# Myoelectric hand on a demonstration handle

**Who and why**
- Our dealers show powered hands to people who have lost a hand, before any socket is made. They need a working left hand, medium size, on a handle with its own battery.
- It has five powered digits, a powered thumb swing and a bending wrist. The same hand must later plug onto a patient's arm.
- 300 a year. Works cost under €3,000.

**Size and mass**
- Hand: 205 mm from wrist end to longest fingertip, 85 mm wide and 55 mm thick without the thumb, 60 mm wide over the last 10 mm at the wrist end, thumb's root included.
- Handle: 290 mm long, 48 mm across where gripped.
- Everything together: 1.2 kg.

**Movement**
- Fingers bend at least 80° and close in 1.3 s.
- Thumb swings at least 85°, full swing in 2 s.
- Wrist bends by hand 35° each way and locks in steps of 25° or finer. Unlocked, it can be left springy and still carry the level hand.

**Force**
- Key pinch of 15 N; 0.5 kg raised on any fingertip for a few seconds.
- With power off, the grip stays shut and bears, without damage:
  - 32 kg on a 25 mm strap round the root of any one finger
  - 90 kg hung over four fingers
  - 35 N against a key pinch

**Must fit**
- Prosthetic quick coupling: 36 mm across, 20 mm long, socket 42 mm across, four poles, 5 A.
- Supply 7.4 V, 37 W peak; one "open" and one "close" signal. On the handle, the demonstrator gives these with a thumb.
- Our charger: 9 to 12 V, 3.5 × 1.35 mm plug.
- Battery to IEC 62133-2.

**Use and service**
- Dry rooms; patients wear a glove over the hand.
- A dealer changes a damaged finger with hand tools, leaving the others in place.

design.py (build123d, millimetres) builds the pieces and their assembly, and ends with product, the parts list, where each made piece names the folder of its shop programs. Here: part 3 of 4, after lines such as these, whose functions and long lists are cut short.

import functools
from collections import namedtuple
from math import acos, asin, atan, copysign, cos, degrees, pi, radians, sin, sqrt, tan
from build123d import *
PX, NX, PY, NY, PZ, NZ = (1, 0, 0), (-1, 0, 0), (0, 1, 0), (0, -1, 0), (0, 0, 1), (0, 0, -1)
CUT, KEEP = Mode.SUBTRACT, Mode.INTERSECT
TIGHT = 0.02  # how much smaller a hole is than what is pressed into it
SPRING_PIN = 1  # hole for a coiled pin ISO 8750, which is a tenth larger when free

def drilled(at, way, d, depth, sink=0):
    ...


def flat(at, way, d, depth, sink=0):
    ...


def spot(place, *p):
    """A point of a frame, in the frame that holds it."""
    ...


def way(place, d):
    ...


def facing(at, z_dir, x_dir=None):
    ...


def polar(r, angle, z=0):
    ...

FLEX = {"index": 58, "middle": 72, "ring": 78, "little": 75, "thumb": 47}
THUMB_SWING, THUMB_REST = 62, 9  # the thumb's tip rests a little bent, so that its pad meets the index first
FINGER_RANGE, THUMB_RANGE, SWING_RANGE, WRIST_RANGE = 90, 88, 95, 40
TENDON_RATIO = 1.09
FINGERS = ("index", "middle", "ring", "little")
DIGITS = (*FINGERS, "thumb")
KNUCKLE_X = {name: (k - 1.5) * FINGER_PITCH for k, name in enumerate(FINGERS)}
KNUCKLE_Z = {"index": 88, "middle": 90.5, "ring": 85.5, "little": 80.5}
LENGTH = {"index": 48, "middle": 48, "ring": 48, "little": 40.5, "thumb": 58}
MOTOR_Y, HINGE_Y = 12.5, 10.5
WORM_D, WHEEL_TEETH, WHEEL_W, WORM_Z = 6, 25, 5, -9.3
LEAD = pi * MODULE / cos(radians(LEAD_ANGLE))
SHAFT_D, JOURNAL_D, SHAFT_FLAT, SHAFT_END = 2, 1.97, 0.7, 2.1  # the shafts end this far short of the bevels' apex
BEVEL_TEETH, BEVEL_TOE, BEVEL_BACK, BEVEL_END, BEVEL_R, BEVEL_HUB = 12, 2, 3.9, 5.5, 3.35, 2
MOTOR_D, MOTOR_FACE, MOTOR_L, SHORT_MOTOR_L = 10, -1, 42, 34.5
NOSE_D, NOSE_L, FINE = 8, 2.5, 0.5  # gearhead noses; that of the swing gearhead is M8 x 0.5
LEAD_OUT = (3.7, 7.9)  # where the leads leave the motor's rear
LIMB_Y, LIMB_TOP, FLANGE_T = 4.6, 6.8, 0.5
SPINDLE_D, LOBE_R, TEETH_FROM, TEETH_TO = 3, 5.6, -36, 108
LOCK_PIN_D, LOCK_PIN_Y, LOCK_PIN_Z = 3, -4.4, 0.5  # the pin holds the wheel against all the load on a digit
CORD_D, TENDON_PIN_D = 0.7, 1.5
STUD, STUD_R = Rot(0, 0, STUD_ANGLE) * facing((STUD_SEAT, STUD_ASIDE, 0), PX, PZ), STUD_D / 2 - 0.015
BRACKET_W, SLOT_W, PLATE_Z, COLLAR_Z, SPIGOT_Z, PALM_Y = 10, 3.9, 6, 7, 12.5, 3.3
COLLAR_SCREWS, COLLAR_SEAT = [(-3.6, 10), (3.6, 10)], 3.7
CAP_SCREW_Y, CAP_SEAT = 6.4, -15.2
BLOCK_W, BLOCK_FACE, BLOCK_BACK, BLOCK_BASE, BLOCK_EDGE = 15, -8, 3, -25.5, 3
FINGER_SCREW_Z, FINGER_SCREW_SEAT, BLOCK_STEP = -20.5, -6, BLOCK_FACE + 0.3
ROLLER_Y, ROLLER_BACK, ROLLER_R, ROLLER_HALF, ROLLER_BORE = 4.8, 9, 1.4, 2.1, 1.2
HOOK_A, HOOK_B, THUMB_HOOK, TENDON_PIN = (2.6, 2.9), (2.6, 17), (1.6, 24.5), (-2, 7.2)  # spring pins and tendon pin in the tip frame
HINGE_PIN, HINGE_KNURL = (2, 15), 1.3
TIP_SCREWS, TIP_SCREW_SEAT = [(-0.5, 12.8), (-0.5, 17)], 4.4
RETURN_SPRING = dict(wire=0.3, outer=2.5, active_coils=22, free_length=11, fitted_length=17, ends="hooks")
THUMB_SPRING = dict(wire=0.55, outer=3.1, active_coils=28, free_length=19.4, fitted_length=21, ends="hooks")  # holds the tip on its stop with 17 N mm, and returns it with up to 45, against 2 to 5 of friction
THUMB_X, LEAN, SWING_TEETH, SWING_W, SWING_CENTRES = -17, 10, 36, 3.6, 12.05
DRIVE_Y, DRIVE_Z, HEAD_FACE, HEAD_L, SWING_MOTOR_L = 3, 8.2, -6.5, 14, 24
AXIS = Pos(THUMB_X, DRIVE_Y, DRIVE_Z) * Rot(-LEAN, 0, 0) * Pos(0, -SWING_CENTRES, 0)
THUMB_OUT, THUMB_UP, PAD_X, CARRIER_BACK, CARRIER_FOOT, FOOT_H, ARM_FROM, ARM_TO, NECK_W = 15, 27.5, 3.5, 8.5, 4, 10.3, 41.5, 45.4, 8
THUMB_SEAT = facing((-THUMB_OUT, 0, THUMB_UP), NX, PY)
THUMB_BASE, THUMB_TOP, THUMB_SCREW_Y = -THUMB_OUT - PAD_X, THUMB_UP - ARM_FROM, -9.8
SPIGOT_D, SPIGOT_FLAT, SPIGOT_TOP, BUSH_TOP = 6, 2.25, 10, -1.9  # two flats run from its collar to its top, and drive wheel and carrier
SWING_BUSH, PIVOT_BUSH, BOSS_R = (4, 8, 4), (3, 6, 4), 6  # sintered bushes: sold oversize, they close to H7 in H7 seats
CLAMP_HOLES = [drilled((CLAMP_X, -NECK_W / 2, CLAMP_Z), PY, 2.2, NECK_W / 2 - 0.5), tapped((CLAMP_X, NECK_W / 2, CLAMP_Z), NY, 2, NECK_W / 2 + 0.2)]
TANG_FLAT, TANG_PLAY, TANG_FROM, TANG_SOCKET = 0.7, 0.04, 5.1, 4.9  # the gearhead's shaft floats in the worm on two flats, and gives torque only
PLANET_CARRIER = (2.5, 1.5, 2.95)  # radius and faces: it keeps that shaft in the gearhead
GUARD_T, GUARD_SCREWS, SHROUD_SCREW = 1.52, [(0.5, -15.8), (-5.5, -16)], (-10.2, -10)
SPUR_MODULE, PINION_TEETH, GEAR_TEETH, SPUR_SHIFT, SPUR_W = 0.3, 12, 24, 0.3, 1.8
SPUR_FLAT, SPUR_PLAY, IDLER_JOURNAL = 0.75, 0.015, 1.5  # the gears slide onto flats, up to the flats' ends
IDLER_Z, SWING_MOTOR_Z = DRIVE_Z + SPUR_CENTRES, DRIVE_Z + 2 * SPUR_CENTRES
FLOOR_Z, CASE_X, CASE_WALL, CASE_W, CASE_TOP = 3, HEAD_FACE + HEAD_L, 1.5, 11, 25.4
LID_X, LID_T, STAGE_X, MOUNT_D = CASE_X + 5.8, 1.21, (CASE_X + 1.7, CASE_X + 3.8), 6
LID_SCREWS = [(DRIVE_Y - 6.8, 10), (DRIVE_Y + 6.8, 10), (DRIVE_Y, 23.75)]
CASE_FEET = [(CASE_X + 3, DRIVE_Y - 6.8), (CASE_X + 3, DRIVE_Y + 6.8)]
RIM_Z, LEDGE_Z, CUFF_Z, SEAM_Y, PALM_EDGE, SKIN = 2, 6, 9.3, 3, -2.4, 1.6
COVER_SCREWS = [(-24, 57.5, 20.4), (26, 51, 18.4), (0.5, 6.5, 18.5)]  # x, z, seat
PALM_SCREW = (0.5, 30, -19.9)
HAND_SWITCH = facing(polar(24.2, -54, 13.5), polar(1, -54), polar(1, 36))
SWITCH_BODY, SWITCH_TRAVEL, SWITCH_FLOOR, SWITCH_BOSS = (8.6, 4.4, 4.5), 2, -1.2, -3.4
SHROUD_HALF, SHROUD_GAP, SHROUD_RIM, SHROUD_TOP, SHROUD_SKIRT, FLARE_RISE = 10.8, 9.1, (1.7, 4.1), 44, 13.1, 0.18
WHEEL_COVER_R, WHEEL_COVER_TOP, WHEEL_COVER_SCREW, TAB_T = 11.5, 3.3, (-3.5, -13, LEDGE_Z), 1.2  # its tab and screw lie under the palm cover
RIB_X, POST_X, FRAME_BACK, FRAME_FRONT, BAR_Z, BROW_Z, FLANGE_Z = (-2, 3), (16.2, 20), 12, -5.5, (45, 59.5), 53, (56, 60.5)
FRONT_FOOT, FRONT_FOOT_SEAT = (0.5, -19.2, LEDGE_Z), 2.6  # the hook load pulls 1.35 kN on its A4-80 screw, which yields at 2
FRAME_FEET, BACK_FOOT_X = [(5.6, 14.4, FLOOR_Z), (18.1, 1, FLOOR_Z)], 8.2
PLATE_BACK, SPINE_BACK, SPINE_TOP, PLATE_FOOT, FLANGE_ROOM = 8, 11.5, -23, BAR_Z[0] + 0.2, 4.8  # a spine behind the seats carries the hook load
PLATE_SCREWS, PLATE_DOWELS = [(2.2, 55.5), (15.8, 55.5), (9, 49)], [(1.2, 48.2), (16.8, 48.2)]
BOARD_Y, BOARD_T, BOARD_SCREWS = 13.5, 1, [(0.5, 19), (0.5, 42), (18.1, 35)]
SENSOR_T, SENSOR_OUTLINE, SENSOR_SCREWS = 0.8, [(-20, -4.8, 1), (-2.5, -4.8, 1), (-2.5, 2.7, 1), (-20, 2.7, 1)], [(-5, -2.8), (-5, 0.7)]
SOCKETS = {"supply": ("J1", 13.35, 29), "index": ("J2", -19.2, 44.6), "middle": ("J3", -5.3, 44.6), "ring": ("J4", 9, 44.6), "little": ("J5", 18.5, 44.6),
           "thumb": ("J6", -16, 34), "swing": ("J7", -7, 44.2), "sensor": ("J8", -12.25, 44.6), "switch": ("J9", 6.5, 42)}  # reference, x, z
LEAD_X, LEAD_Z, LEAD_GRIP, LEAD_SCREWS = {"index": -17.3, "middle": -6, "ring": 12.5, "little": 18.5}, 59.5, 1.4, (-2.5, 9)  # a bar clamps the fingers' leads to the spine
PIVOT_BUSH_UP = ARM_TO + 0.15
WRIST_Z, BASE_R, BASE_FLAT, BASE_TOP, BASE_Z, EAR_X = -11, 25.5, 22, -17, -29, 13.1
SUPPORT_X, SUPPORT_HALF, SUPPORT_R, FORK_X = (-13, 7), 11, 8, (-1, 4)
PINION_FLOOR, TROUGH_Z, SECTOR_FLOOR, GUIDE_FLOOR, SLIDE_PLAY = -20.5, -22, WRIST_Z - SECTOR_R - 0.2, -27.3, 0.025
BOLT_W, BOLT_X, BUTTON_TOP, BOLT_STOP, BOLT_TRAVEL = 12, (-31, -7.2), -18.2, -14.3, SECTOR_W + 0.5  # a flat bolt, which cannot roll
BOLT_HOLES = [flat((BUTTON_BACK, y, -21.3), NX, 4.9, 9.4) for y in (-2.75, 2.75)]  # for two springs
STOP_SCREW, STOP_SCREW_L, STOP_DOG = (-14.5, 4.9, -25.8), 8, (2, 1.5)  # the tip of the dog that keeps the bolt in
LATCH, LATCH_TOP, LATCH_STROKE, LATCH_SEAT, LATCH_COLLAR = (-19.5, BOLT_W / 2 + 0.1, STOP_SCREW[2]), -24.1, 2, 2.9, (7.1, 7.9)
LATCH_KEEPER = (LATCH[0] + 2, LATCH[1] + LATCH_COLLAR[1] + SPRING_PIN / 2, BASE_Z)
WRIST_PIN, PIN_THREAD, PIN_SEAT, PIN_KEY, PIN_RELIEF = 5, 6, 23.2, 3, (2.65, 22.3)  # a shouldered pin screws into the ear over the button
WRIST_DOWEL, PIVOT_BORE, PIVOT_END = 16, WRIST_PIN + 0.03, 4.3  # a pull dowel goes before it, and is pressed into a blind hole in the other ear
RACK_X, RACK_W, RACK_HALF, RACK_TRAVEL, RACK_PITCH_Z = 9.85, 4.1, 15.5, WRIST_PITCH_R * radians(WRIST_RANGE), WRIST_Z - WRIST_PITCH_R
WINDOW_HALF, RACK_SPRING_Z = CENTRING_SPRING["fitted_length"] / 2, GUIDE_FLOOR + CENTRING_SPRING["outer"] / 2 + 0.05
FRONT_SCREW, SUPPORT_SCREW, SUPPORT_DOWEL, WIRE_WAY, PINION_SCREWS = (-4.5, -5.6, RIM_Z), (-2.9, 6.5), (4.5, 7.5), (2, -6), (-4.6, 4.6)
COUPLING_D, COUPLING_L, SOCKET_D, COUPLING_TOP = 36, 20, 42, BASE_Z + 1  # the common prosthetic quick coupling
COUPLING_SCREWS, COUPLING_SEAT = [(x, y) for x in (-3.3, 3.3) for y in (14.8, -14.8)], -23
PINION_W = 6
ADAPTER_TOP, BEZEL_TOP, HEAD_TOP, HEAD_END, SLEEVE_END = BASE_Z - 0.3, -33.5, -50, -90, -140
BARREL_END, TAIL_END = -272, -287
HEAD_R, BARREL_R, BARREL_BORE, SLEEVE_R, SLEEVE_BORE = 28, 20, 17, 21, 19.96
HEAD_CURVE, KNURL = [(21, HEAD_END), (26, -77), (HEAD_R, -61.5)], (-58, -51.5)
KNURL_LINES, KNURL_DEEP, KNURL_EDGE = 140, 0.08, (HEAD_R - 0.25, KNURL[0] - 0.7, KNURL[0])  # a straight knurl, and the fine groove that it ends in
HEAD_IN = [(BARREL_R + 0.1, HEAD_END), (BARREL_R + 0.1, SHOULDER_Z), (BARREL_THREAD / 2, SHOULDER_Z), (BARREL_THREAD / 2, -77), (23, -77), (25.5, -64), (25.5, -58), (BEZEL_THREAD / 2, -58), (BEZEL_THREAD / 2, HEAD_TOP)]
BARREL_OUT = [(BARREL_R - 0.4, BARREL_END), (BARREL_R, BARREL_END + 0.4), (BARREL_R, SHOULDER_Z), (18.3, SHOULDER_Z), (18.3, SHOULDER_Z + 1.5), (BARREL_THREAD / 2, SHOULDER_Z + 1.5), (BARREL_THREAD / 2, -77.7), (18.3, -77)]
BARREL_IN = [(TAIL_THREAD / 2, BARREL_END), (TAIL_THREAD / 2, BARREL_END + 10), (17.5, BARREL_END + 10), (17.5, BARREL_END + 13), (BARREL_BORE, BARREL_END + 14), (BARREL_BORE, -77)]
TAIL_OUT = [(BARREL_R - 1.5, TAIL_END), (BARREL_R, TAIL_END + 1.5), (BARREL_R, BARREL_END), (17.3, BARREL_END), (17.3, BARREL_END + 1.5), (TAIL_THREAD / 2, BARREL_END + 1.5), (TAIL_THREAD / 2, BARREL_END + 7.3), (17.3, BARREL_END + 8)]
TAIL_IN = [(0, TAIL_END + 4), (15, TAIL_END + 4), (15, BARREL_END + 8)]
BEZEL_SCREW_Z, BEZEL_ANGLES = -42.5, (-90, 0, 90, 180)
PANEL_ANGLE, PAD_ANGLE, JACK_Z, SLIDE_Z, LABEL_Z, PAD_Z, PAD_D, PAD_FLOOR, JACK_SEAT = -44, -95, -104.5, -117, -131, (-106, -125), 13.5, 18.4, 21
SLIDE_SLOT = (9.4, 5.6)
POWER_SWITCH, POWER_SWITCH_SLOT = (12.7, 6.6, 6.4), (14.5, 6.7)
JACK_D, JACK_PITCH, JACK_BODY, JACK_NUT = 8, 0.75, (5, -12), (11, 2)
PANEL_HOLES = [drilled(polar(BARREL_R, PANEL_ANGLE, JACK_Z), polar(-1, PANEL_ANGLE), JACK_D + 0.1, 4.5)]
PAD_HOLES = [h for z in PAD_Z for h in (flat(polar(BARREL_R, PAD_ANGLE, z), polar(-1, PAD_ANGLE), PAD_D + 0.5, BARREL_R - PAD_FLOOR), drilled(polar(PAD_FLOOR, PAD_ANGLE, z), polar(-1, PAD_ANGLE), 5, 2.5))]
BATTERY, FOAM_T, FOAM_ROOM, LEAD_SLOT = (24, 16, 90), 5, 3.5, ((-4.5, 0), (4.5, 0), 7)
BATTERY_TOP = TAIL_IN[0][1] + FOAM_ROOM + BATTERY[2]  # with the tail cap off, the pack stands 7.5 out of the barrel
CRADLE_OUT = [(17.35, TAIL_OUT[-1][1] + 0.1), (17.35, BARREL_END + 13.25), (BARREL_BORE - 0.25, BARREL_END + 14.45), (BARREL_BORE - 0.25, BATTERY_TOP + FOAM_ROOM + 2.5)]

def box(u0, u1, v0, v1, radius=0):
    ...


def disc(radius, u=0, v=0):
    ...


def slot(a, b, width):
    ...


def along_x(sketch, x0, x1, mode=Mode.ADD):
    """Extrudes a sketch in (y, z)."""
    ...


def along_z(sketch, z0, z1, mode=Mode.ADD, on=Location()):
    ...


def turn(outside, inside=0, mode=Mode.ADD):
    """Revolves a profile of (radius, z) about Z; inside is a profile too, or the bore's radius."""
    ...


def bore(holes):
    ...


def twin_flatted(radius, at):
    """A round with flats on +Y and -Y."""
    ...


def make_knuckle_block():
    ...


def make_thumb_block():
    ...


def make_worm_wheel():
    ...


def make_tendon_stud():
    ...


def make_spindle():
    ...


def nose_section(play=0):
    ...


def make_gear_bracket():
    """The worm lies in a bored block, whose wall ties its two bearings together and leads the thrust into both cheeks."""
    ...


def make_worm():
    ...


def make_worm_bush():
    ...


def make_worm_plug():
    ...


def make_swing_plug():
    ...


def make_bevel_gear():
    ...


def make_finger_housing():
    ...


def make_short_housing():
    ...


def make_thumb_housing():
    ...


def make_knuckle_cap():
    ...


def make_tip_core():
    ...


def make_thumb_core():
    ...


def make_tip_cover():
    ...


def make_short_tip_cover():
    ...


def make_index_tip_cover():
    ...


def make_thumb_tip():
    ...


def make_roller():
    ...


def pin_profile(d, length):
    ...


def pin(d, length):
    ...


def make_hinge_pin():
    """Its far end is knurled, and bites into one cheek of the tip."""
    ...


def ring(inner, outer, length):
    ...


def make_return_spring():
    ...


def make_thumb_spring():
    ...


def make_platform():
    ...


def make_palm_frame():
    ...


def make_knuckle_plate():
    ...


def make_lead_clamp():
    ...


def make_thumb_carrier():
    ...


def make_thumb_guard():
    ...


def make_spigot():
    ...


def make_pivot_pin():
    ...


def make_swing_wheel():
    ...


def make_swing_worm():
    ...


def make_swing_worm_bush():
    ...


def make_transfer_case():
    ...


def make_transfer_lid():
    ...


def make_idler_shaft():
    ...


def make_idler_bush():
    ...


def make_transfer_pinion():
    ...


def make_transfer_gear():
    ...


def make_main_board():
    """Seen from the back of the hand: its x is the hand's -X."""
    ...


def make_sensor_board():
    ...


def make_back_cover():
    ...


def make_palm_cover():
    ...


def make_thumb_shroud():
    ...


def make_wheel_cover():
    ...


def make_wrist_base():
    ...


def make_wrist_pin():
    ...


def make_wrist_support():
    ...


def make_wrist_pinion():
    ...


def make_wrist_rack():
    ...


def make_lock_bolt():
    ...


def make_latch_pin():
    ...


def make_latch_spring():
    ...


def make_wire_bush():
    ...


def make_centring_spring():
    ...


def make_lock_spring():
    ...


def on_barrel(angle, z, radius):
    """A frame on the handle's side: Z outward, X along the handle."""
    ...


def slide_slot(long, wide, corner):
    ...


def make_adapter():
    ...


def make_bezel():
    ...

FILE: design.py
def make_torch_head():
    with BuildPart() as head:
        with BuildSketch(Plane.XZ):
            with BuildLine():
                ThreePointArc(*HEAD_CURVE)
                Polyline(HEAD_CURVE[-1], (HEAD_R, HEAD_TOP - 0.4), (HEAD_R - 0.4, HEAD_TOP), *HEAD_IN[::-1], HEAD_CURVE[0])
            make_face()
        revolve(axis=Axis.Z)
        turn([(HEAD_R + 1, z) for z in KNURL_EDGE[1:]], KNURL_EDGE[0], CUT)
        with BuildSketch(Plane.XY.offset(KNURL[0])):
            with PolarLocations(HEAD_R, KNURL_LINES):
                Polygon((-KNURL_DEEP, 0), (KNURL_DEEP, -0.5), (KNURL_DEEP, 0.5), align=None)
        extrude(amount=KNURL[1] - KNURL[0], mode=CUT)
    return head.part


def make_barrel():
    with BuildPart() as barrel:
        turn(BARREL_OUT, BARREL_IN)
        bore(PANEL_HOLES + PAD_HOLES)
        slide_slot(*POWER_SWITCH_SLOT, 1.6)
    return barrel.part


def make_tail_cap():
    with BuildPart() as cap:
        turn(TAIL_OUT, [(0, TAIL_END), *TAIL_IN])
    return cap.part


def make_sleeve():
    with BuildPart() as sleeve:
        turn([(SLEEVE_R, SLEEVE_END), (SLEEVE_R, HEAD_END)], SLEEVE_BORE)
        along_z(disc(4.15), -3, 1, CUT, on=on_barrel(PANEL_ANGLE, JACK_Z, SLEEVE_R))
        slide_slot(*SLIDE_SLOT, 2)
        for z in PAD_Z:
            along_z(disc(PAD_D / 2), -3, 1, CUT, on=on_barrel(PAD_ANGLE, z, SLEEVE_R))
    return sleeve.part


def make_battery_cradle():
    """A sleeve with a front wall; its rim is caught between the barrel's step and the tail cap."""
    wide, thick = (side / 2 + 0.3 for side in BATTERY[:2])
    with BuildPart() as cradle:
        turn(CRADLE_OUT)
        along_z(box(-BARREL_R, BARREL_R, -thick - 1.5, thick + 1.5), TAIL_END, 0, KEEP)
        along_z(box(-wide, wide, -thick, thick, 3), TAIL_END, BATTERY_TOP + FOAM_ROOM, CUT)
        along_z(slot(*LEAD_SLOT), TAIL_END, 0, CUT)
    return cradle.part


def make_battery_pad():
    with BuildPart() as pad:
        with BuildSketch():
            RectangleRounded(*[side - 1 for side in BATTERY[:2]], 3)
            add(slot(*LEAD_SLOT), mode=CUT)
        extrude(amount=FOAM_T)
    return pad.part


# ---- Bought parts

HEADS = {"ISO7380": {2.5: (4.7, 1.4, 1.5), 3: (5.7, 1.65, 2)}, "ISO10642": {2: (4.48, 1.24, 1.3), 2.5: (5.6, 1.55, 1.5), 3: (6.72, 1.86, 2), 4: (8.96, 2.48, 2.5)},
         "ISO4762": {1.6: (3, 1.6, 1.5), 2: (3.8, 2, 1.5), 2.5: (4.5, 2.5, 2), 3: (5.5, 3, 2.5), 4: (7, 4, 3)}, "ISO7045": {1.6: (3.2, 1.3, 1.2), 2: (4, 1.6, 1.5)},
         "TAPPING": {1.6: (3, 1.3, 1.2)}}  # across, high, key


@functools.cache
def make_standard(name):
    """A screw or dowel pin by its designation."""
    kind, size = name.split()
    d, length = map(float, size.lstrip("M").split("x"))
    with BuildPart() as part:
        if kind == "ISO2338":
            add(pin(d, length))
        else:
            across, high, key = HEADS[kind][d]
            r = across / 2
            head = {"ISO10642": [(d / 2, -high), (r, 0)], "ISO4762": [(d / 2, 0), (r, 0), (r, 0.9 * high), (0.92 * r, high)],
                    "ISO7380": [(d / 2, 0), (r, 0), (r, 0.15 * high), (0.8 * r, 0.65 * high, d / 2), (0.45 * r, high)]}.get(kind, [(d / 2, 0), (r, 0), (r, 0.55 * high, 0.5), (0.62 * r, high)])
            turn([(0.38 * d, -length), (d / 2, 0.12 * d - length), *head])
            with BuildSketch(Plane.XY.offset(head[-1][1])):
                RegularPolygon(key / 2, 6, major_radius=False)
            extrude(amount=-0.55 * key, mode=CUT)
    return part.part


def make_gear_motor(length):
    """Its face is at z = 0, the nose below."""
    with BuildPart() as motor:
        turn([(MOTOR_D / 2, 0), (MOTOR_D / 2, 17), (4.8, 17.2), (MOTOR_D / 2, 17.4), (MOTOR_D / 2, length)])
        along_z(nose_section(), -NOSE_L, 0)
        along_z(slot((2, -2.5), (LEAD_OUT[0], LEAD_OUT[1] - MOTOR_Y), 1.4), length - 2.5, length - 0.5)
        along_z(disc(SHAFT_D / 2 + 0.02), -NOSE_L, 3, CUT)
    return motor.part


def make_output_shaft(reach):
    with BuildPart() as shaft:
        along_z(disc(SHAFT_D / 2), -reach, 2.95)
        along_z(box(SHAFT_FLAT, 2, -2, 2), -reach, -NOSE_L - 0.2, CUT)
    return shaft.part


def make_gearhead_output():
    with BuildPart() as shaft:
        along_z(disc(SHAFT_D / 2), -NOSE_L - 0.1, PLANET_CARRIER[1])
        along_z(disc(PLANET_CARRIER[0]), *PLANET_CARRIER[1:])
        along_z(twin_flatted(SHAFT_D / 2, TANG_FLAT), THUMB_X + TANG_FROM - HEAD_FACE, 0)
    return shaft.part


def make_spur_shaft(length):
    """The shaft of a unit, with a flat for its gear at the end."""
    with BuildPart() as shaft:
        along_z(disc(SHAFT_D / 2), 0, length)
        along_z(box(SPUR_FLAT, 2, -2, 2), length - SPUR_W, length, CUT)
    return shaft.part


def make_sintered_bush(inner, outer, length):
    return ring(inner, outer + TIGHT, length)


def make_pull_dowel():
    with BuildPart() as dowel:
        turn(pin_profile(WRIST_PIN, WRIST_DOWEL))
        bore([drilled((0, 0, 0), PZ, 3, 6)])
    return dowel.part


def make_dog_screw():
    """Its tip is at z = 0."""
    d, length = STOP_DOG
    with BuildPart() as screw:
        turn([(d / 2, 0), (d / 2, length), (1.2, length), (1.5, length + 0.3), (1.5, STOP_SCREW_L)])
        with BuildSketch(Plane.XY.offset(STOP_SCREW_L)):
            RegularPolygon(0.75, 6, major_radius=False)
        extrude(amount=-2, mode=CUT)
    return screw.part


def make_swing_gearhead():
    with BuildPart() as head:
        turn([(NOSE_D / 2, -NOSE_L), (NOSE_D / 2, 0), (MOTOR_D / 2, 0), (MOTOR_D / 2, HEAD_L), (MOUNT_D / 2, HEAD_L), (MOUNT_D / 2, HEAD_L + CASE_WALL)], SHAFT_D / 2 + 0.02)
        radius, low, high = PLANET_CARRIER
        along_z(disc(radius + 0.3), low - 0.05, high + 0.05, CUT)
    return head.part


def make_swing_motor():
    with BuildPart() as motor:
        turn([(4, -SWING_MOTOR_L), (4, 3 - SWING_MOTOR_L), (MOTOR_D / 2, 3 - SWING_MOTOR_L), (MOTOR_D / 2, 0), (MOUNT_D / 2, 0), (MOUNT_D / 2, CASE_WALL)])
        along_z(disc(SHAFT_D / 2 + 0.02), -10, CASE_WALL, CUT)
    return motor.part


def make_coupling_plug():
    """The hand's half, from its top face down, with the ring of balls."""
    with BuildPart() as plug:
        turn([(17, -COUPLING_L), (COUPLING_D / 2, 1 - COUPLING_L), (COUPLING_D / 2, -15.5), (16.4, -15.5), (16.4, -12.5), (COUPLING_D / 2, -12.5), (COUPLING_D / 2, 0)])
        with Locations((0, 0, -14)):
            with PolarLocations(16.6, 24):
                Sphere(1.4)
        along_z(disc(9), -8, 0, CUT)
        along_z(disc(4.05), -COUPLING_L, -10, CUT)
        bore([flat((x, y, 0), NZ, 3, 6) for x, y in COUPLING_SCREWS])
    return plug.part


def make_coupling_socket():
    with BuildPart() as socket:
        turn([(SOCKET_D / 2, -COUPLING_L - 3), (SOCKET_D / 2, ADAPTER_TOP - COUPLING_TOP)])
        turn([(COUPLING_D / 2 + 0.04, -COUPLING_L), (COUPLING_D / 2 + 0.04, 0)], 4, CUT)  # the coaxial contact pin stands in the middle
        along_z(disc(4), -10.1, 0, CUT)
    return socket.part


def make_switch_body(long, wide, high, corner):
    """Its face is at z = 0."""
    with BuildPart() as body:
        along_z(box(-long / 2, long / 2, -wide / 2, wide / 2, corner), -high, 0)
        along_z(box(-1.6 - SWITCH_TRAVEL / 2, 1.6 + SWITCH_TRAVEL / 2, -1.65, 1.65), -2, 0, CUT)
    return body.part


def make_switch_lever():
    with BuildPart() as lever:
        along_z(box(-1.6, 1.6, -1.6, 1.6), -2, 1.2)
        for x in (-0.8, 0, 0.8):
            along_z(box(x - 0.15, x + 0.15, -2, 2), 0.9, 1.2, CUT)
    return lever.part


def make_charge_socket():
    """It comes through the barrel from inside; z = 0 is the seat of its nut."""
    (r, back), high = JACK_BODY, JACK_NUT[1]
    shoulder = sqrt(BARREL_BORE ** 2 - r ** 2) - JACK_SEAT
    with BuildPart() as socket:
        turn([(r, back), (r, shoulder), (JACK_D / 2, shoulder), (JACK_D / 2, high - 0.3), (3.7, high), (3.2, high), (3, high - 0.4)])
        turn([(1.95, -7), (1.95, high)], 0.65, CUT)
    return socket.part


def make_socket_nut():
    r, high = JACK_NUT[0] / 2, JACK_NUT[1]
    with BuildPart() as nut:
        turn([(r, 0), (r, high - 0.6), (r - 0.6, high)], JACK_D / 2)
        along_z(box(-r, r, -0.5, 0.5), high - 0.6, high, CUT)
    return nut.part


def make_input_pad():
    with BuildPart() as pad:
        along_z(disc(PAD_D / 2), 0, 3)
        along_x(disc(BARREL_R, 0, -PAD_FLOOR), -PAD_D, PAD_D, KEEP)
    return pad.part


def make_label():
    with BuildPart() as label:
        revolve(Plane.XZ * box(SLEEVE_R, SLEEVE_R + 0.3, -6, 6), Axis.Z, 26)
    return label.part


def make_battery():
    with BuildPart() as pack:
        along_z(box(-BATTERY[0] / 2, BATTERY[0] / 2, -BATTERY[1] / 2, BATTERY[1] / 2, 3), -BATTERY[2], 0)
    return pack.part


# ---- Where everything stands: the hand lies palm up, its fingers toward +x

HAND = facing((0, 0, HEAD_R), PX, NY)
SWING = HAND * AXIS * Rot(0, 0, THUMB_SWING)
SEAT = {**{f: HAND * Pos(KNUCKLE_X[f], 0, KNUCKLE_Z[f]) for f in FINGERS}, "thumb": SWING * THUMB_SEAT}
BEND = {**{f: TENDON_RATIO * FLEX[f] for f in FINGERS}, "thumb": THUMB_REST}
DIGIT = {f: SEAT[f] * Rot(FLEX[f], 0, 0) for f in DIGITS}
HINGE = {f: DIGIT[f] * Pos(0, HINGE_Y, LENGTH[f]) for f in DIGITS}
TIP = {f: HINGE[f] * Rot(BEND[f], 0, 0) for f in DIGITS}
WORM = {f: DIGIT[f] * facing((0, 0, WORM_Z), PY, PZ) * Rot(0, 0, WHEEL_TEETH * FLEX[f]) for f in DIGITS}
MOTOR = {f: DIGIT[f] * Pos(0, MOTOR_Y, MOTOR_FACE) for f in DIGITS}
SHAFT = {f: MOTOR[f] * Rot(0, 0, WHEEL_TEETH * FLEX[f] - 90 + 180 / BEVEL_TEETH) for f in DIGITS}
SWING_WORM = HAND * AXIS * facing((0, SWING_CENTRES, 0), PX, NY) * Rot(0, 0, SWING_TEETH * THUMB_SWING)
PANEL_SWITCH = HAND * on_barrel(PANEL_ANGLE, SLIDE_Z, BARREL_R - 1.4)
JACK = HAND * on_barrel(PANEL_ANGLE, JACK_Z, JACK_SEAT)
WHEEL = {f: SEAT[f] * facing((0, 0, 0), PX, NZ) for f in DIGITS}
LATCH_PIN = HAND * facing(LATCH, PY)
COVER_SWITCH = HAND * HAND_SWITCH * Pos(0, 0, SWITCH_FLOOR)
HOOK = {**dict.fromkeys(FINGERS, HOOK_B), "thumb": THUMB_HOOK}
HOOKS = {f: (spot(HINGE[f], 0, *HOOK_A), spot(TIP[f], 0, *HOOK[f])) for f in DIGITS}


def between(a, b, spring):
    return facing((Vector(a) + Vector(b)) / 2, Vector(b) - Vector(a)) * Pos(0, 0, -spring["fitted_length"] / 2)


def on_drive(x, z, turned=0):
    return HAND * facing((x, DRIVE_Y, z), PX, PZ) * Rot(0, 0, turned)


if __name__ == "__main__":
    knuckle_block, worm_wheel_, spindle, bracket, worm = make_knuckle_block(), make_worm_wheel(), make_spindle(), make_gear_bracket(), make_worm()
    worm_bush, worm_plug, bevel, finger_housing, cap = make_worm_bush(), make_worm_plug(), make_bevel_gear(), make_finger_housing(), make_knuckle_cap()
    core, cover, roller, return_spring = make_tip_core(), make_tip_cover(), make_roller(), make_return_spring()
    gear_motor, output_shaft = make_gear_motor(MOTOR_L), make_output_shaft(MOTOR_FACE - WORM_Z - SHAFT_END)
    pinion, transfer_gear, stud, lock_spring = make_transfer_pinion(), make_transfer_gear(), make_tendon_stud(), make_lock_spring()
    pad, foam_pad, lever, idler_bush = make_input_pad(), make_battery_pad(), make_switch_lever(), make_idler_bush()
    STANDARD = {"Collar screw": "ISO7045 M1.6x4", "Cap screw": "ISO7045 M1.6x3", "Tip screw": "TAPPING 1.6x8",
                "Finger screw": "ISO7380 M3x14", "Thumb screw": "ISO10642 M3x10",
                "Guard screw": "ISO10642 M2x4", "Shroud screw": "ISO10642 M2x6", "Wheel cover screw": "ISO7045 M1.6x4",
                "Clamp screw": "ISO4762 M2x8", "Lid screw": "ISO7045 M1.6x4", "Case screw": "ISO10642 M2x6", "Frame screw": "ISO10642 M2.5x10", "Front frame screw": "ISO4762 M2.5x8",
                "Plate screw": "ISO10642 M4x14", "Plate dowel": "ISO2338 3x8", "Board screw": "ISO7045 M2x4", "Lead clamp screw": "ISO7045 M2x6", "Sensor screw": "ISO7045 M1.6x4", "Long cover screw": "ISO7380 M2.5x14",
                "Cover screw": "ISO7380 M2.5x5", "Support screw": "ISO10642 M3x8", "Support dowel": "ISO2338 2x6", "Pinion screw": "ISO4762 M1.6x6",
                "Front support screw": "ISO4762 M4x8", "Coupling screw": "ISO4762 M3x10", "Bezel screw": "ISO10642 M2.5x6"}
    COILED = {"Roller pin": (SPRING_PIN, 8), "Cross pin": (SPRING_PIN, 10), "Hook pin": (SPRING_PIN, 6), "Latch keeper": (SPRING_PIN, 8)}
    HARDENED = {"Lock pin": (LOCK_PIN_D, 14), "Tendon pin": (TENDON_PIN_D, 12)}
    std = {name: make_standard(size) for name, size in STANDARD.items()} | {name: pin(*size) for name, size in (COILED | HARDENED).items()}
    hinge_pin, wire_bush = make_hinge_pin(), make_wire_bush()
    LONG = [f for f in DIGITS if f != "little"]
    assembly = Compound(children=[
        HAND * make_barrel(),  # Barrel-1
        HAND * make_tail_cap(),  # Tail cap-1
        HAND * make_torch_head(),  # Torch head-1
        HAND * make_bezel(),  # Bezel-1
        HAND * make_adapter(),  # Adapter-1
        *[HAND * on_barrel(a, BEZEL_SCREW_Z, 27.45) * std["Bezel screw"] for a in BEZEL_ANGLES],  # Bezel screw
        HAND * make_sleeve(),  # Sleeve-1
        HAND * Pos(0, 0, LABEL_Z) * Rot(0, 0, PANEL_ANGLE - 11) * make_label(),  # Label-1
        *[HAND * on_barrel(PAD_ANGLE, z, PAD_FLOOR) * pad for z in PAD_Z],  # Input pad
        JACK * make_charge_socket(),  # Charge socket-1
        JACK * make_socket_nut(),  # Socket nut-1
        PANEL_SWITCH * make_switch_body(*POWER_SWITCH, 0.5),  # Handle switch-1
        PANEL_SWITCH * Pos(SWITCH_TRAVEL / 2, 0, 0) * lever,  # Handle switch lever-1
        HAND * Pos(0, 0, BATTERY_TOP) * make_battery(),  # Battery-1
        HAND * make_battery_cradle(),  # Battery cradle-1
        *[HAND * Pos(0, 0, BATTERY_TOP - down) * foam_pad for down in (0, BATTERY[2] + FOAM_T)],  # Battery pad
        HAND * Pos(0, 0, COUPLING_TOP) * make_coupling_socket(),  # Coupling socket-1
        HAND * Pos(0, 0, COUPLING_TOP) * make_coupling_plug(),  # Coupling plug-1
        HAND * make_wrist_base(),  # Wrist base-1
        *[HAND * facing((WIRE_WAY[0], y, z), NZ) * wire_bush for y, z in ((0, TROUGH_Z), (WIRE_WAY[1], LEDGE_Z))],  # Wire bush
        *[HAND * Pos(x, y, COUPLING_SEAT) * std["Coupling screw"] for x, y in COUPLING_SCREWS],  # Coupling screw
        HAND * facing((0, 0, WRIST_Z), NX) * make_wrist_pin(),  # Wrist pin-1
        HAND * facing((PIVOT_END, 0, WRIST_Z), PX) * make_pull_dowel(),  # Wrist dowel-1
        HAND * make_lock_bolt(),  # Lock bolt-1
        *[HAND * facing((BOLT_STOP, *h.at[1:]), NX) * lock_spring for h in BOLT_HOLES],  # Lock spring
        HAND * facing(STOP_SCREW, PY) * make_dog_screw(),  # Bolt stop screw-1
        LATCH_PIN * make_latch_pin(),  # Latch pin-1
        LATCH_PIN * Pos(0, 0, LATCH_SEAT) * make_latch_spring(),  # Latch spring-1

        HAND * Pos(*LATCH_KEEPER) * std["Latch keeper"],  # Latch keeper-1
        HAND * Pos(RACK_X, 0, 0) * make_wrist_rack(),  # Wrist rack-1
        HAND * facing((RACK_X, -WINDOW_HALF, RACK_SPRING_Z), PY) * make_centring_spring(),  # Centring spring-1
        HAND * make_wrist_support(),  # Wrist support-1
        HAND * facing((SUPPORT_X[1], 0, WRIST_Z), PX, NZ) * make_wrist_pinion(),  # Wrist pinion-1
        *[HAND * facing((SUPPORT_X[1] + PINION_W - 3, y, WRIST_Z), PX) * std["Pinion screw"] for y in PINION_SCREWS],  # Pinion screw
        HAND * make_platform(),  # Platform-1
        HAND * Pos(*FRONT_SCREW) * std["Front support screw"],  # Front support screw-1
        HAND * Pos(*SUPPORT_SCREW, FLOOR_Z - 0.04) * std["Support screw"],  # Support screw-1
        HAND * Pos(*SUPPORT_DOWEL, -3) * std["Support dowel"],  # Support dowel-1
        on_drive(HEAD_FACE, DRIVE_Z) * make_swing_gearhead(),  # Swing gearhead-1
        SWING_WORM * Pos(0, 0, HEAD_FACE - THUMB_X) * make_gearhead_output(),  # Gearhead output-1
        on_drive(HEAD_FACE + 3, DRIVE_Z, 180 / GEAR_TEETH) * make_spur_shaft(STAGE_X[1] + SPUR_W - HEAD_FACE - 3),  # Gearhead input-1
        SWING_WORM * make_swing_worm(),  # Swing worm-1
        on_drive(THUMB_X + LIMB_Y, DRIVE_Z) * make_swing_worm_bush(),  # Swing worm bush-1
        HAND * make_transfer_case(),  # Transfer case-1
        HAND * facing((LID_X, 0, 0), PX, PY) * make_transfer_lid(),  # Transfer lid-1
        *[HAND * facing((LID_X + LID_T, y, z), PX) * std["Lid screw"] for y, z in LID_SCREWS],  # Lid screw
        *[HAND * facing((x, y, 0.06), NZ) * std["Case screw"] for x, y in CASE_FEET],  # Case screw
        on_drive(CASE_X, SWING_MOTOR_Z) * make_swing_motor(),  # Swing motor-1
        on_drive(CASE_X - 9.95, SWING_MOTOR_Z, 180 / PINION_TEETH) * make_spur_shaft(STAGE_X[0] + SPUR_W - CASE_X + 9.95),  # Swing rotor-1
        on_drive(CASE_X, IDLER_Z) * make_idler_shaft(),  # Idler shaft-1
        *[on_drive(x, IDLER_Z) * idler_bush for x in (CASE_X, LID_X)],  # Idler bush
        *[on_drive(*place) * pinion for place in zip(STAGE_X, (SWING_MOTOR_Z, IDLER_Z), (180 / PINION_TEETH, 0))],  # Transfer pinion
        *[on_drive(*place) * transfer_gear for place in zip(STAGE_X, (IDLER_Z, DRIVE_Z), (0, 180 / GEAR_TEETH))],  # Transfer gear
        HAND * AXIS * Pos(0, 0, BUSH_TOP - SWING_BUSH[2]) * make_sintered_bush(*SWING_BUSH),  # Swing bush-1
        SWING * make_spigot(),  # Spigot-1
        SWING * make_swing_wheel(),  # Swing wheel-1
        HAND * make_wheel_cover(),  # Wheel cover-1
        HAND * Pos(*WHEEL_COVER_SCREW) * Pos(0, 0, TAB_T) * std["Wheel cover screw"],  # Wheel cover screw-1
        SWING * make_thumb_carrier(),  # Thumb carrier-1
        SWING * facing(CLAMP_HOLES[0].at, NY) * std["Clamp screw"],  # Clamp screw-1
        SWING * Pos(0, 0, ARM_FROM) * make_pivot_pin(),  # Pivot pin-1
        SWING * Pos(0, 0, ARM_FROM + 8) * ring(0, 2.5, 1),  # Magnet-1
        SEAT["thumb"] * make_thumb_block(),  # Thumb block-1
        SWING * facing((CARRIER_BACK - 0.04, 0, THUMB_UP - THUMB_SCREW_Y), PX) * std["Thumb screw"],  # Thumb screw-1
        SEAT["thumb"] * facing((-BLOCK_W / 2 - GUARD_T, 0, 0), PX, PY) * make_thumb_guard(),  # Thumb guard-1
        *[SEAT["thumb"] * facing((-BLOCK_W / 2 - GUARD_T, y, z), NX) * std["Guard screw"] for y, z in GUARD_SCREWS],  # Guard screw
        SWING * make_thumb_shroud(),  # Thumb shroud-1
        *[SEAT["thumb"] * facing((s * (SHROUD_HALF - 0.06), *SHROUD_SCREW), (s, 0, 0)) * std["Shroud screw"] for s in (-1, 1)],  # Shroud screw
        HAND * make_palm_frame(),  # Palm frame-1
        HAND * facing((*FRONT_FOOT[:2], FRONT_FOOT_SEAT), NZ) * std["Front frame screw"],  # Front frame screw-1
        *[HAND * facing((x, y, 0.05), NZ) * std["Frame screw"] for x, y, _ in FRAME_FEET],  # Frame screw
        HAND * AXIS * Pos(0, 0, PIVOT_BUSH_UP) * make_sintered_bush(*PIVOT_BUSH),  # Pivot bush-1
        HAND * Pos(0, 0, FLANGE_Z[1]) * make_sensor_board(),  # Sensor board-1
        *[HAND * Pos(x, y, FLANGE_Z[1] + SENSOR_T) * std["Sensor screw"] for x, y in SENSOR_SCREWS],  # Sensor screw
        HAND * make_knuckle_plate(),  # Knuckle plate-1
        *[HAND * facing((x, SPINE_BACK - 0.07, z), PY) * std["Plate screw"] for x, z in PLATE_SCREWS],  # Plate screw
        *[HAND * facing((x, BLOCK_BACK - 4.2, z), PY) * std["Plate dowel"] for x, z in PLATE_DOWELS],  # Plate dowel
        HAND * facing((0, BOARD_Y, 0), PY, NX) * make_main_board(),  # Main board-1
        *[HAND * facing((x, BOARD_Y + BOARD_T, z), PY) * std["Board screw"] for x, z in BOARD_SCREWS],  # Board screw
        HAND * make_lead_clamp(),  # Lead clamp-1
        *[HAND * facing((x, SPINE_BACK + 3, LEAD_Z), PY) * std["Lead clamp screw"] for x in LEAD_SCREWS],  # Lead clamp screw
        HAND * make_back_cover(),  # Back cover-1
        *[HAND * facing((x, seat, z), PY) * std["Long cover screw"] for x, z, seat in COVER_SCREWS[:2]],  # Long cover screw
        *[HAND * facing((x, seat, z), (0, seat, 0)) * std["Cover screw"] for x, z, seat in (COVER_SCREWS[2], PALM_SCREW)],  # Cover screw
        HAND * make_palm_cover(),  # Palm cover-1
        COVER_SWITCH * make_switch_body(*SWITCH_BODY, 0),  # Hand switch-1
        COVER_SWITCH * Pos(SWITCH_TRAVEL / 2, 0, 0) * lever,  # Hand switch lever-1
        *[SEAT[f] * knuckle_block for f in FINGERS],  # Knuckle block
        *[SEAT[f] * facing((0, FINGER_SCREW_SEAT, FINGER_SCREW_Z), NY) * std["Finger screw"] for f in FINGERS],  # Finger screw
        *[WHEEL[f] * worm_wheel_ for f in DIGITS],  # Worm wheel
        *[WHEEL[f] * STUD * stud for f in FINGERS],  # Tendon stud
        *[SEAT[f] * facing((0, 0, 0), PX) * spindle for f in DIGITS],  # Spindle
        *[SEAT[f] * facing((-7, LOCK_PIN_Y, LOCK_PIN_Z), PX) * std["Lock pin"] for f in DIGITS],  # Lock pin
        *[DIGIT[f] * bracket for f in DIGITS],  # Gear bracket
        *[WORM[f] * worm for f in DIGITS],  # Worm
        *[DIGIT[f] * facing((0, LIMB_Y, WORM_Z), PY) * worm_bush for f in DIGITS],  # Worm bush
        *[DIGIT[f] * facing((0, 0, WORM_Z), PY, PZ) * worm_plug for f in DIGITS],  # Worm plug
        on_drive(THUMB_X, DRIVE_Z) * make_swing_plug(),  # Swing plug-1
        *[WORM[f] * Pos(0, 0, MOTOR_Y) * Rot(180, 0, 0) * bevel for f in DIGITS],  # Bevel gear
        *[SHAFT[f] * Pos(0, 0, WORM_Z - MOTOR_FACE) * bevel for f in DIGITS],  # Bevel gear
        *[MOTOR[f] * gear_motor for f in LONG],  # Gear motor
        *[SHAFT[f] * output_shaft for f in LONG],  # Motor shaft
        MOTOR["little"] * make_gear_motor(SHORT_MOTOR_L),  # Short gear motor-1
        SHAFT["little"] * output_shaft,  # Short motor shaft-1
        *[DIGIT[f] * finger_housing for f in FINGERS[:3]],  # Finger housing
        DIGIT["little"] * make_short_housing(),  # Short housing-1
        DIGIT["thumb"] * make_thumb_housing(),  # Thumb housing-1
        *[DIGIT[f] * facing((x, COLLAR_SEAT, z), NY) * std["Collar screw"] for f in DIGITS for x, z in COLLAR_SCREWS],  # Collar screw
        *[DIGIT[f] * cap for f in DIGITS],  # Knuckle cap
        *[DIGIT[f] * facing((0, CAP_SCREW_Y, CAP_SEAT), NZ) * std["Cap screw"] for f in DIGITS],  # Cap screw
        *[DIGIT[f] * facing((0, ROLLER_Y, LENGTH[f] - ROLLER_BACK), PX) * roller for f in FINGERS],  # Roller
        *[DIGIT[f] * facing((-4, ROLLER_Y, LENGTH[f] - ROLLER_BACK), PX) * std["Roller pin"] for f in FINGERS],  # Roller pin
        *[HINGE[f] * facing((-5, *HOOK_A), PX) * std["Cross pin"] for f in DIGITS],  # Cross pin
        *[TIP[f] * facing((-6, *TENDON_PIN), PX) * std["Tendon pin"] for f in DIGITS],  # Tendon pin
        *[TIP[f] * core for f in FINGERS],  # Tip core
        TIP["thumb"] * make_thumb_core(),  # Thumb core-1
        *[TIP[f] * facing((-HINGE_PIN[1] / 2, 0, 0), PX) * hinge_pin for f in DIGITS],  # Hinge pin
        *[TIP[f] * facing((-3, *HOOK[f]), PX) * std["Hook pin"] for f in DIGITS],  # Hook pin
        *[between(*HOOKS[f], RETURN_SPRING) * return_spring for f in FINGERS],  # Return spring
        between(*HOOKS["thumb"], THUMB_SPRING) * make_thumb_spring(),  # Thumb spring-1
        TIP["index"] * make_index_tip_cover(),  # Index tip cover-1
        *[TIP[f] * cover for f in FINGERS[1:3]],  # Tip cover
        TIP["little"] * make_short_tip_cover(),  # Short tip cover-1
        TIP["thumb"] * make_thumb_tip(),  # Thumb tip-1
        *[TIP[f] * facing((TIP_SCREW_SEAT, y, z), PX) * std["Tip screw"] for f in DIGITS for y, z in TIP_SCREWS],  # Tip screw
    ])

    def many(name, count, first=1):
        return [f"{name}-{k}" for k in range(first, first + count)]

    def put(copies, frame=None, side=None, travel=30):
        step = {"put": [copies] if isinstance(copies, str) else copies}
        return {**step, "from": way(frame, side), "travel": travel} if side else step

    def group(name, *steps):
        return {"group": name, "steps": list(steps)}

    def joint(name, kind, on, frame, at, axis, **more):
        return {"name": name, "type": kind, "on": on, "moves": name, "at": spot(frame, *at), "axis": way(frame, axis), **more}

    def made(material, finish, *names, **more):
        return {name: {"folder": name.lower().replace(" ", "_"), "material": material, "finish": finish, **more} for name in names}

    def unit(bought, material, finish, grams, *threads):
        return {"bought": bought, "material": material, "finish": finish, "grams": grams, **({"threads": list(threads)} if threads else {})}

    def thread(male, d, pitch, z0, z1, x=0, y=0):
        return {"male": male, "d": d, "pitch": pitch, "from": (x, y, z0), "to": (x, y, z1)}

    def taps(holes):
        return [{"male": False, "d": h.d, "pitch": h.pitch, "from": h.at, "to": tuple(Vector(h.at) + Vector(h.way) * h.depth)} for h in holes if h.pitch]

    N = {f: k + 1 for k, f in enumerate(DIGITS)}
    MOTORS = {**{f: [f"Gear motor-{k + 1}", f"Motor shaft-{k + 1}"] for k, f in enumerate(LONG)}, "little": ["Short gear motor-1", "Short motor shaft-1"]}
    HOUSINGS = dict(zip(DIGITS, [*many("Finger housing", 3), "Short housing-1", "Thumb housing-1"]))
    TIP_COVERS = dict(zip(DIGITS, ["Index tip cover-1", *many("Tip cover", 2), "Short tip cover-1", "Thumb tip-1"]))
    BLOCKS = dict(zip(DIGITS, [*many("Knuckle block", 4), "Thumb block-1"]))
    CORES = dict(zip(DIGITS, [*many("Tip core", 4), "Thumb core-1"]))
    bodies, joints, couples, springs, drives, tendons, modules = {}, [], [], [], [], [], {}
    for f, n in N.items():
        finger, digit, tip = f in FINGERS, DIGIT[f], TIP[f]
        spring = f"Return spring-{n}" if finger else "Thumb spring-1"
        collar_screws, tip_screws = many("Collar screw", 2, 2 * n - 1), many("Tip screw", 2, 2 * n - 1)
        bodies[f] = [f"{p}-{n}" for p in ["Gear bracket", "Worm bush", "Worm plug", "Knuckle cap", "Cap screw", "Cross pin"] + ["Roller", "Roller pin"] * finger] + [MOTORS[f][0], HOUSINGS[f], *collar_screws]
        bodies[f + " worm"] = [f"Worm-{n}", f"Bevel gear-{n}"]
        bodies[f + " shaft"] = [MOTORS[f][1], f"Bevel gear-{n + 5}"]
        bodies[f + " tip"] = [CORES[f], f"Hinge pin-{n}", f"Hook pin-{n}", TIP_COVERS[f], *tip_screws, f"Tendon pin-{n}", spring]
        travel = FINGER_RANGE if finger else THUMB_RANGE
        joints += [joint(f, "hinge", "wrist bend" if finger else "thumb swing", digit, (0, 0, 0), PX, range=[-FLEX[f], travel - FLEX[f]],  # it stalls on its block 1 to 3 degrees past each end
                         holds_by=[f"Worm-{n}", f"Worm wheel-{n}"]),  # a lead of 4.8 degrees locks itself
                   joint(f + " worm", "hinge", f, WORM[f], (0, 0, 0), PZ),
                   joint(f + " shaft", "hinge", f, MOTOR[f], (0, 0, 0), PZ),
                   joint(f + " tip", "hinge", f, tip, (0, 0, 0), PX, range=[-BEND[f] * finger, TENDON_RATIO * FINGER_RANGE - BEND[f]])]
        couples += [{"follows": f + " worm", "drive": f, "ratio": WHEEL_TEETH, "between": [f"Worm-{n}", f"Worm wheel-{n}"]},
                    {"follows": f + " shaft", "drive": f + " worm", "ratio": 1, "between": [f"Bevel gear-{n + 5}", f"Bevel gear-{n}"]}]
        springs.append({"copy": spring, "from": [f, HOOKS[f][0]], "to": [f + " tip", HOOKS[f][1]]})
        # 1600:1 at 20%, with worm, bevels and thrust faces packed in MoS2 grease: 1.5 mN m without end and 3 mN m at 0.95 A (the thumb 4.2 at 1.35 A); the short motor gives half and two thirds.
        # For the second that a stroke lasts the motors get the pack's full 7.4 V, under the current limit: 22,000 rpm.
        drives.append({"joint": f, "by": MOTORS[f], "rated": 0.25 if f == "little" else 0.48, "peak": {"little": 0.65, "thumb": 1.33}.get(f, 0.98), "speed": 82})
        if finger:  # the thumb has no tendon: every grip presses its outer hinge on the stop; under a blow it folds, and its spring brings it back
            couples.append({"follows": f + " tip", "drive": f, "ratio": TENDON_RATIO, "cable": True})  # the mean: the tip leads by 4 degrees early on and ends at 91
            anchor, under = WHEEL[f] * STUD, ROLLER_Y + ROLLER_R + CORD_D / 2
            for x in (-0.4, 0.4):  # one endless loop round the stud and the tendon pin, spliced to length on a jig and stretched before it is fitted
                bend, hitch = spot(digit, x, under, LENGTH[f] - ROLLER_BACK), spot(tip, x, TENDON_PIN[0] - TENDON_PIN_D / 2, TENDON_PIN[1])
                tendons.append({"d": CORD_D, "finish": "white braided UHMWPE cord", "through": [
                    ["wrist bend", spot(anchor, copysign(STUD_R + CORD_D / 2, x), 0, 0.4), way(anchor, NY)], [f, spot(digit, x, LOBE_R + CORD_D / 2, COLLAR_Z), way(digit, PZ)],
                    [f, bend, way(digit, PZ)], [f + " tip", hitch, tuple((Vector(hitch) - Vector(bend)).normalized())]]})
        modules[f] = group(
            f + " module", put(f"Gear bracket-{n}"), put(f"Worm bush-{n}", digit, NY), put(f"Worm-{n}", digit, NY), put(f"Worm plug-{n}", digit, NY), put(f"Bevel gear-{n}", digit, PY),
            group(f + " wheel", put(f"Worm wheel-{n}"), *[put(f"Tendon stud-{n}", WHEEL[f] * STUD, PZ)] * finger), {"put": [f"@{f} wheel"], "path": [way(digit, (0, 0, 1.4)), way(digit, (0, -20, 15))]},
            put(BLOCKS[f], SEAT[f], NY), put([f"Spindle-{n}", f"Lock pin-{n}"], digit, PX),
            group(f + " motor", put(MOTORS[f]), put(f"Bevel gear-{n + 5}", digit, NZ)), put(f"@{f} motor", digit, PZ),
            put(HOUSINGS[f], digit, PZ, 45), put(collar_screws, digit, NY, 4.5), put(f"Knuckle cap-{n}", digit, NZ), put(f"Cap screw-{n}", digit, NZ),
            *[put(f"Roller-{n}", digit, NY), put(f"Roller pin-{n}", digit, PX)] * finger, put(f"Cross pin-{n}", digit, PX),
            group(f + " core", put(CORES[f]), put([f"Hook pin-{n}", f"Tendon pin-{n}"], tip, PX)),
            put(f"@{f} core", tip, PZ), put(f"Hinge pin-{n}", tip, PX), put(spring, tip, PY), put(TIP_COVERS[f], tip, PZ, 15), put(tip_screws, tip, PX))

    AXIS_UP = HAND * AXIS
    hand_steps = [
        put("Platform-1"), put("Wire bush-2", HAND, PZ), put("Support dowel-1", HAND, NZ), put("Wrist support-1", HAND, NZ), put(["Front support screw-1", "Support screw-1"], HAND, PZ),
        put("Swing bush-1", AXIS_UP, PZ), put("Swing worm bush-1", HAND, NX),
        group("swing wheel", put("Spigot-1"), put("Swing wheel-1", SWING, PZ)), put("@swing wheel", SWING, PZ),
        {**put("Swing worm-1", HAND, NX, 20), "lead": LEAD, "at": spot(SWING_WORM, 0, 0, 0)}, put("Swing plug-1", HAND, NX),
        put(["Swing gearhead-1", "Gearhead output-1", "Gearhead input-1"], HAND, PX, 35),
        group("transfer case", put("Transfer case-1"), put("Idler bush-1", HAND, NX), put(["Swing motor-1", "Swing rotor-1"], HAND, NX), put("Transfer pinion-1", HAND, PX),
              group("idler", put("Idler shaft-1"), put("Transfer gear-1", HAND, NX), put("Transfer pinion-2", HAND, PX)), put("@idler", HAND, PX)),
        put("@transfer case", HAND, PX, 45), put(many("Case screw", 2), HAND, NZ), put("Transfer gear-2", HAND, PX),
        group("lid", put("Transfer lid-1"), put("Idler bush-2", HAND, NX)), put("@lid", HAND, PX), put(many("Lid screw", 3), HAND, PX),
        put("Wheel cover-1", HAND, PZ), put("Wheel cover screw-1", HAND, PZ),
        group("thumb", put("Thumb carrier-1"), put("Pivot pin-1", SWING, PZ), put("Magnet-1", SWING, PZ), modules["thumb"], put("@thumb module", SWING, NX), put("Thumb screw-1", SWING, PX),
              put("Thumb guard-1", SWING, NY), put(many("Guard screw", 2), SWING, NY)),
        put("@thumb", SWING, PZ), put("Clamp screw-1", SWING, NY), put("Thumb shroud-1", SWING, NX, 60), put("Shroud screw-1", SWING, NY), put("Shroud screw-2", SWING, PY),
        put("Palm frame-1", HAND, PZ, 70), put(["Front frame screw-1", *many("Frame screw", 2)], HAND, NZ), put("Pivot bush-1", AXIS_UP, PZ),
        put("Sensor board-1", HAND, PZ), put(many("Sensor screw", len(SENSOR_SCREWS)), HAND, PZ),
        group("fingers", put("Knuckle plate-1"), *[s for f in FINGERS for s in (modules[f], put(f"@{f} module", HAND, NY), put(f"Finger screw-{N[f]}", HAND, NY, 17))]),
        put(many("Plate dowel", 2), HAND, PY), {"put": ["@fingers"], "path": [way(HAND, (0, 4, 0)), way(HAND, (0, 0, 40))]},
        put(many("Plate screw", len(PLATE_SCREWS)), HAND, PY), put("Main board-1", HAND, PY), put(many("Board screw", 3), HAND, PY),
        put("Lead clamp-1", HAND, PY), put(many("Lead clamp screw", 2), HAND, PY),
        put("Wrist pinion-1", HAND, PX), put(many("Pinion screw", 2), HAND, PX),
        group("wrist", put("Wrist base-1"), put("Wire bush-1", HAND, PZ), put("Centring spring-1", HAND, PZ), put("Wrist rack-1", HAND, PZ), put(many("Lock spring", 2), HAND, NX),
              put("Lock bolt-1", HAND, NX), put(["Bolt stop screw-1", "Latch spring-1"], HAND, PY), put("Latch pin-1", HAND, PY), put("Latch keeper-1", HAND, NZ),
              put("Coupling plug-1", HAND, NZ), put(many("Coupling screw", 4), HAND, PZ)),
        put("@wrist", HAND, NZ), put("Wrist dowel-1", HAND, NX, 50), put("Wrist pin-1", HAND, NX),
        group("palm cover", put("Palm cover-1"), put(["Hand switch-1", "Hand switch lever-1"], COVER_SWITCH, PZ)), {"put": ["@palm cover"], "path": [way(HAND, (0, -10, 0)), way(HAND, (70, 0, 0))]},
        put("Cover screw-2", HAND, NY, 8), put("Back cover-1", HAND, PY), put([*many("Long cover screw", 2), "Cover screw-1"], HAND, PY)]
    order = [
        put("Barrel-1"), group("battery", put("Battery-1"), put("Battery pad-1", HAND, PZ), put("Battery pad-2", HAND, NZ), put("Battery cradle-1", HAND, PZ, 90)),
        put("@battery", HAND, NZ, 100), put("Tail cap-1", HAND, NZ),
        put(many("Input pad", 2), HAND, polar(1, PAD_ANGLE)), put(["Handle switch-1", "Handle switch lever-1"], PANEL_SWITCH, PZ),
        put("Sleeve-1", HAND, PZ, 70), {"put": ["Charge socket-1"], "path": [way(JACK, (0, 0, -12)), way(HAND, (0, 0, 40))]}, put(["Socket nut-1", "Label-1"], JACK, PZ),
        put("Torch head-1", HAND, PZ), put("Bezel-1", HAND, PZ),
        group("adapter", put("Adapter-1"), put("Coupling socket-1", HAND, PZ)), put("@adapter", HAND, PZ),
        *[put(f"Bezel screw-{k + 1}", HAND, polar(1, a)) for k, a in enumerate(BEZEL_ANGLES)],
        group("hand", *hand_steps), put("@hand", HAND, PZ)]

    def end(copy, by, frame, at, out, row=PX, pitch=0.7, **more):
        return {"on": copy, "by": by, "at": spot(frame, *at), "out": way(frame, out), "row": way(frame, row), "pitch": pitch, **more}

    def points(frame, *places):
        return [spot(frame, *p) for p in places]

    def to_board(name, far, length, led, wires, after="Board screw-1", cover=None, **more):
        """From a unit to its socket on the main board; the plug's housing goes on after threading."""
        plug = {"board": "Main board-1", "ref": SOCKETS[name][0], "fitted_in_place": True, "keyed": "its length reaches only its own socket"}
        run = ["unit", length, *led, "plug"]
        return {"name": f"{name.capitalize()} leads", "after": after, "ends": {"unit": far, "plug": plug}, "runs": [{"via": run, "cover": cover} if cover else run],
                "wires": [[net, f"unit.{pin}", f"plug.{k}", size, amps] for k, (net, pin, size, amps) in enumerate(wires, 1)], **more}

    def motor_wires(name):
        size = "AWG28 flex" if name == "thumb" else "AWG30 flex"
        return [(f"{name.upper()}_A", 1, size + " red", 0.5), (f"{name.upper()}_B", 2, size + " black", 0.5)]

    # Free lengths: from the motor to the bracket, across the knuckle, and on to the plug
    LEADS = {"index": (30, 51, 12), "middle": (30, 51, 12), "ring": (30, 50, 13), "little": (23, 52, 12), "thumb": (30, 38, 28)}
    harnesses = []
    for f in DIGITS:
        rear, (inside, across, onward) = MOTOR_FACE + (SHORT_MOTOR_L if f == "little" else MOTOR_L) - 2.5, LEADS[f]
        holds = {"bracket": {"by": "glue", "on": f"Gear bracket-{N[f]}", "at": spot(DIGIT[f], 5, 8.8, 9.5), "along": way(DIGIT[f], NZ), "after": f"@{f} motor"}}  # potted in the way that the housing closes
        if f in FINGERS:
            holds["root"] = {"by": "Lead clamp-1", "at": spot(HAND, LEAD_X[f], SPINE_BACK + LEAD_GRIP / 2, LEAD_Z), "along": way(HAND, NZ)}
            loop, beyond = points(SEAT[f], (6.2, 4.6, -5), (6.2, 8.5, -12.5), (3, 14, -15)) + points(HAND, (LEAD_X[f], SPINE_BACK + 1.5, LEAD_Z + 6)), []
        else:
            holds["root"] = {"tie": "Thumb carrier-1", "at": spot(SWING, 0, NECK_W / 2 + 0.8, 14), "along": way(SWING, (0.3, 0, -1)), "after": "@thumb module"}
            loop, beyond = points(SWING, (-9, 6.2, 22.5)), points(HAND * AXIS, (-5, 10, 7.5))
        led = ["bracket", across, *points(DIGIT[f], (5.9, 6.4, 1)), *loop, "root", onward, *beyond]
        harnesses.append(to_board(f, end(MOTORS[f][0], "lead", DIGIT[f], (*LEAD_OUT, rear), NZ, (0.8, 0.6, 0), 0.8), inside, led, motor_wires(f), holds=holds))
    PACK, POWER, SIGNAL = "AWG22 PTFE", "AWG24 PTFE", "AWG26 PTFE"
    pack_plug = {"by": "MR30 3", "at": spot(HAND, 0, 0, BATTERY_TOP + 22), "row": way(HAND, PX), "fitted_in_place": True}  # it comes out with the pack
    harnesses += [
        to_board("swing", end("Swing motor-1", "lead", HAND, (CASE_X - SWING_MOTOR_L + 1.8, DRIVE_Y + 2.4, SWING_MOTOR_Z + 3.2), (0, 0.6, 0.8)), 24, points(HAND, (-10, 10, 27)), motor_wires("swing")),
        to_board("sensor", {"board": "Sensor board-1", "ref": "J1", "out": way(HAND, PY), "after": "Sensor board-1"}, 26, points(HAND, (-10.5, 9, 61.8), (-12, 15.5, 58)),
                 [("+3V3", 3, "AWG32 flex red", 0.01), ("GND", 2, "AWG32 flex black", 0.01), ("SCL", 4, "AWG32 flex yellow", 0.01), ("SDA", 1, "AWG32 flex blue", 0.01)]),
        to_board("switch", end("Hand switch-1", "solder", COVER_SWITCH, (0, 0, -SWITCH_BODY[2]), NZ, pitch=2.5), 70, points(HAND, (8, -12.5, 20), (9.5, -13, 30), (7, -6, 41)),
                 [("GATE", 1, "AWG32 flex white", 0.01), ("GND", 2, "AWG32 flex black", 0.01)]),
        to_board("supply", end("Coupling plug-1", "lead", HAND, (WIRE_WAY[0], 0, COUPLING_TOP - 8), PZ, PY, 1.1), 70,
                 [*points(HAND, (WIRE_WAY[0], 0, TROUGH_Z), (1.5, -1.5, WRIST_Z), (*WIRE_WAY, -1), (*WIRE_WAY, LEDGE_Z)), "leg", 26, *points(HAND, (8, -11, 27), (9.6, -4, 29))],
                 [("VBAT", 1, POWER + " red", 2.5), ("GND", 2, POWER + " black", 2.5), ("OPEN", 3, SIGNAL + " yellow", 0.01), ("CLOSE", 4, SIGNAL + " blue", 0.01)],
                 after="Wrist pin-1", cover="sleeve", holds={"leg": {"tie": "Palm frame-1", "at": spot(HAND, RIB_X[1] + 1.2, -15, 18), "along": way(HAND, (0, 0.3, 1))}}),
        {"name": "Pack leads", "after": "Battery cradle-1", "runs": [["cells", 12, "plug"]],
         "wires": [["PACK", "cells.1", "plug.1", PACK + " red", 2.5], ["GND", "cells.2", "plug.2", PACK + " black", 2.5], ["CHARGE", "cells.3", "plug.3", PACK + " orange", 0.8]],
         "ends": {"cells": end("Battery-1", "lead", HAND, (0, 0, BATTERY_TOP), PZ, pitch=3.5), "plug": {**pack_plug, "out": way(HAND, NZ), "mates": "Handle.pack"}}},
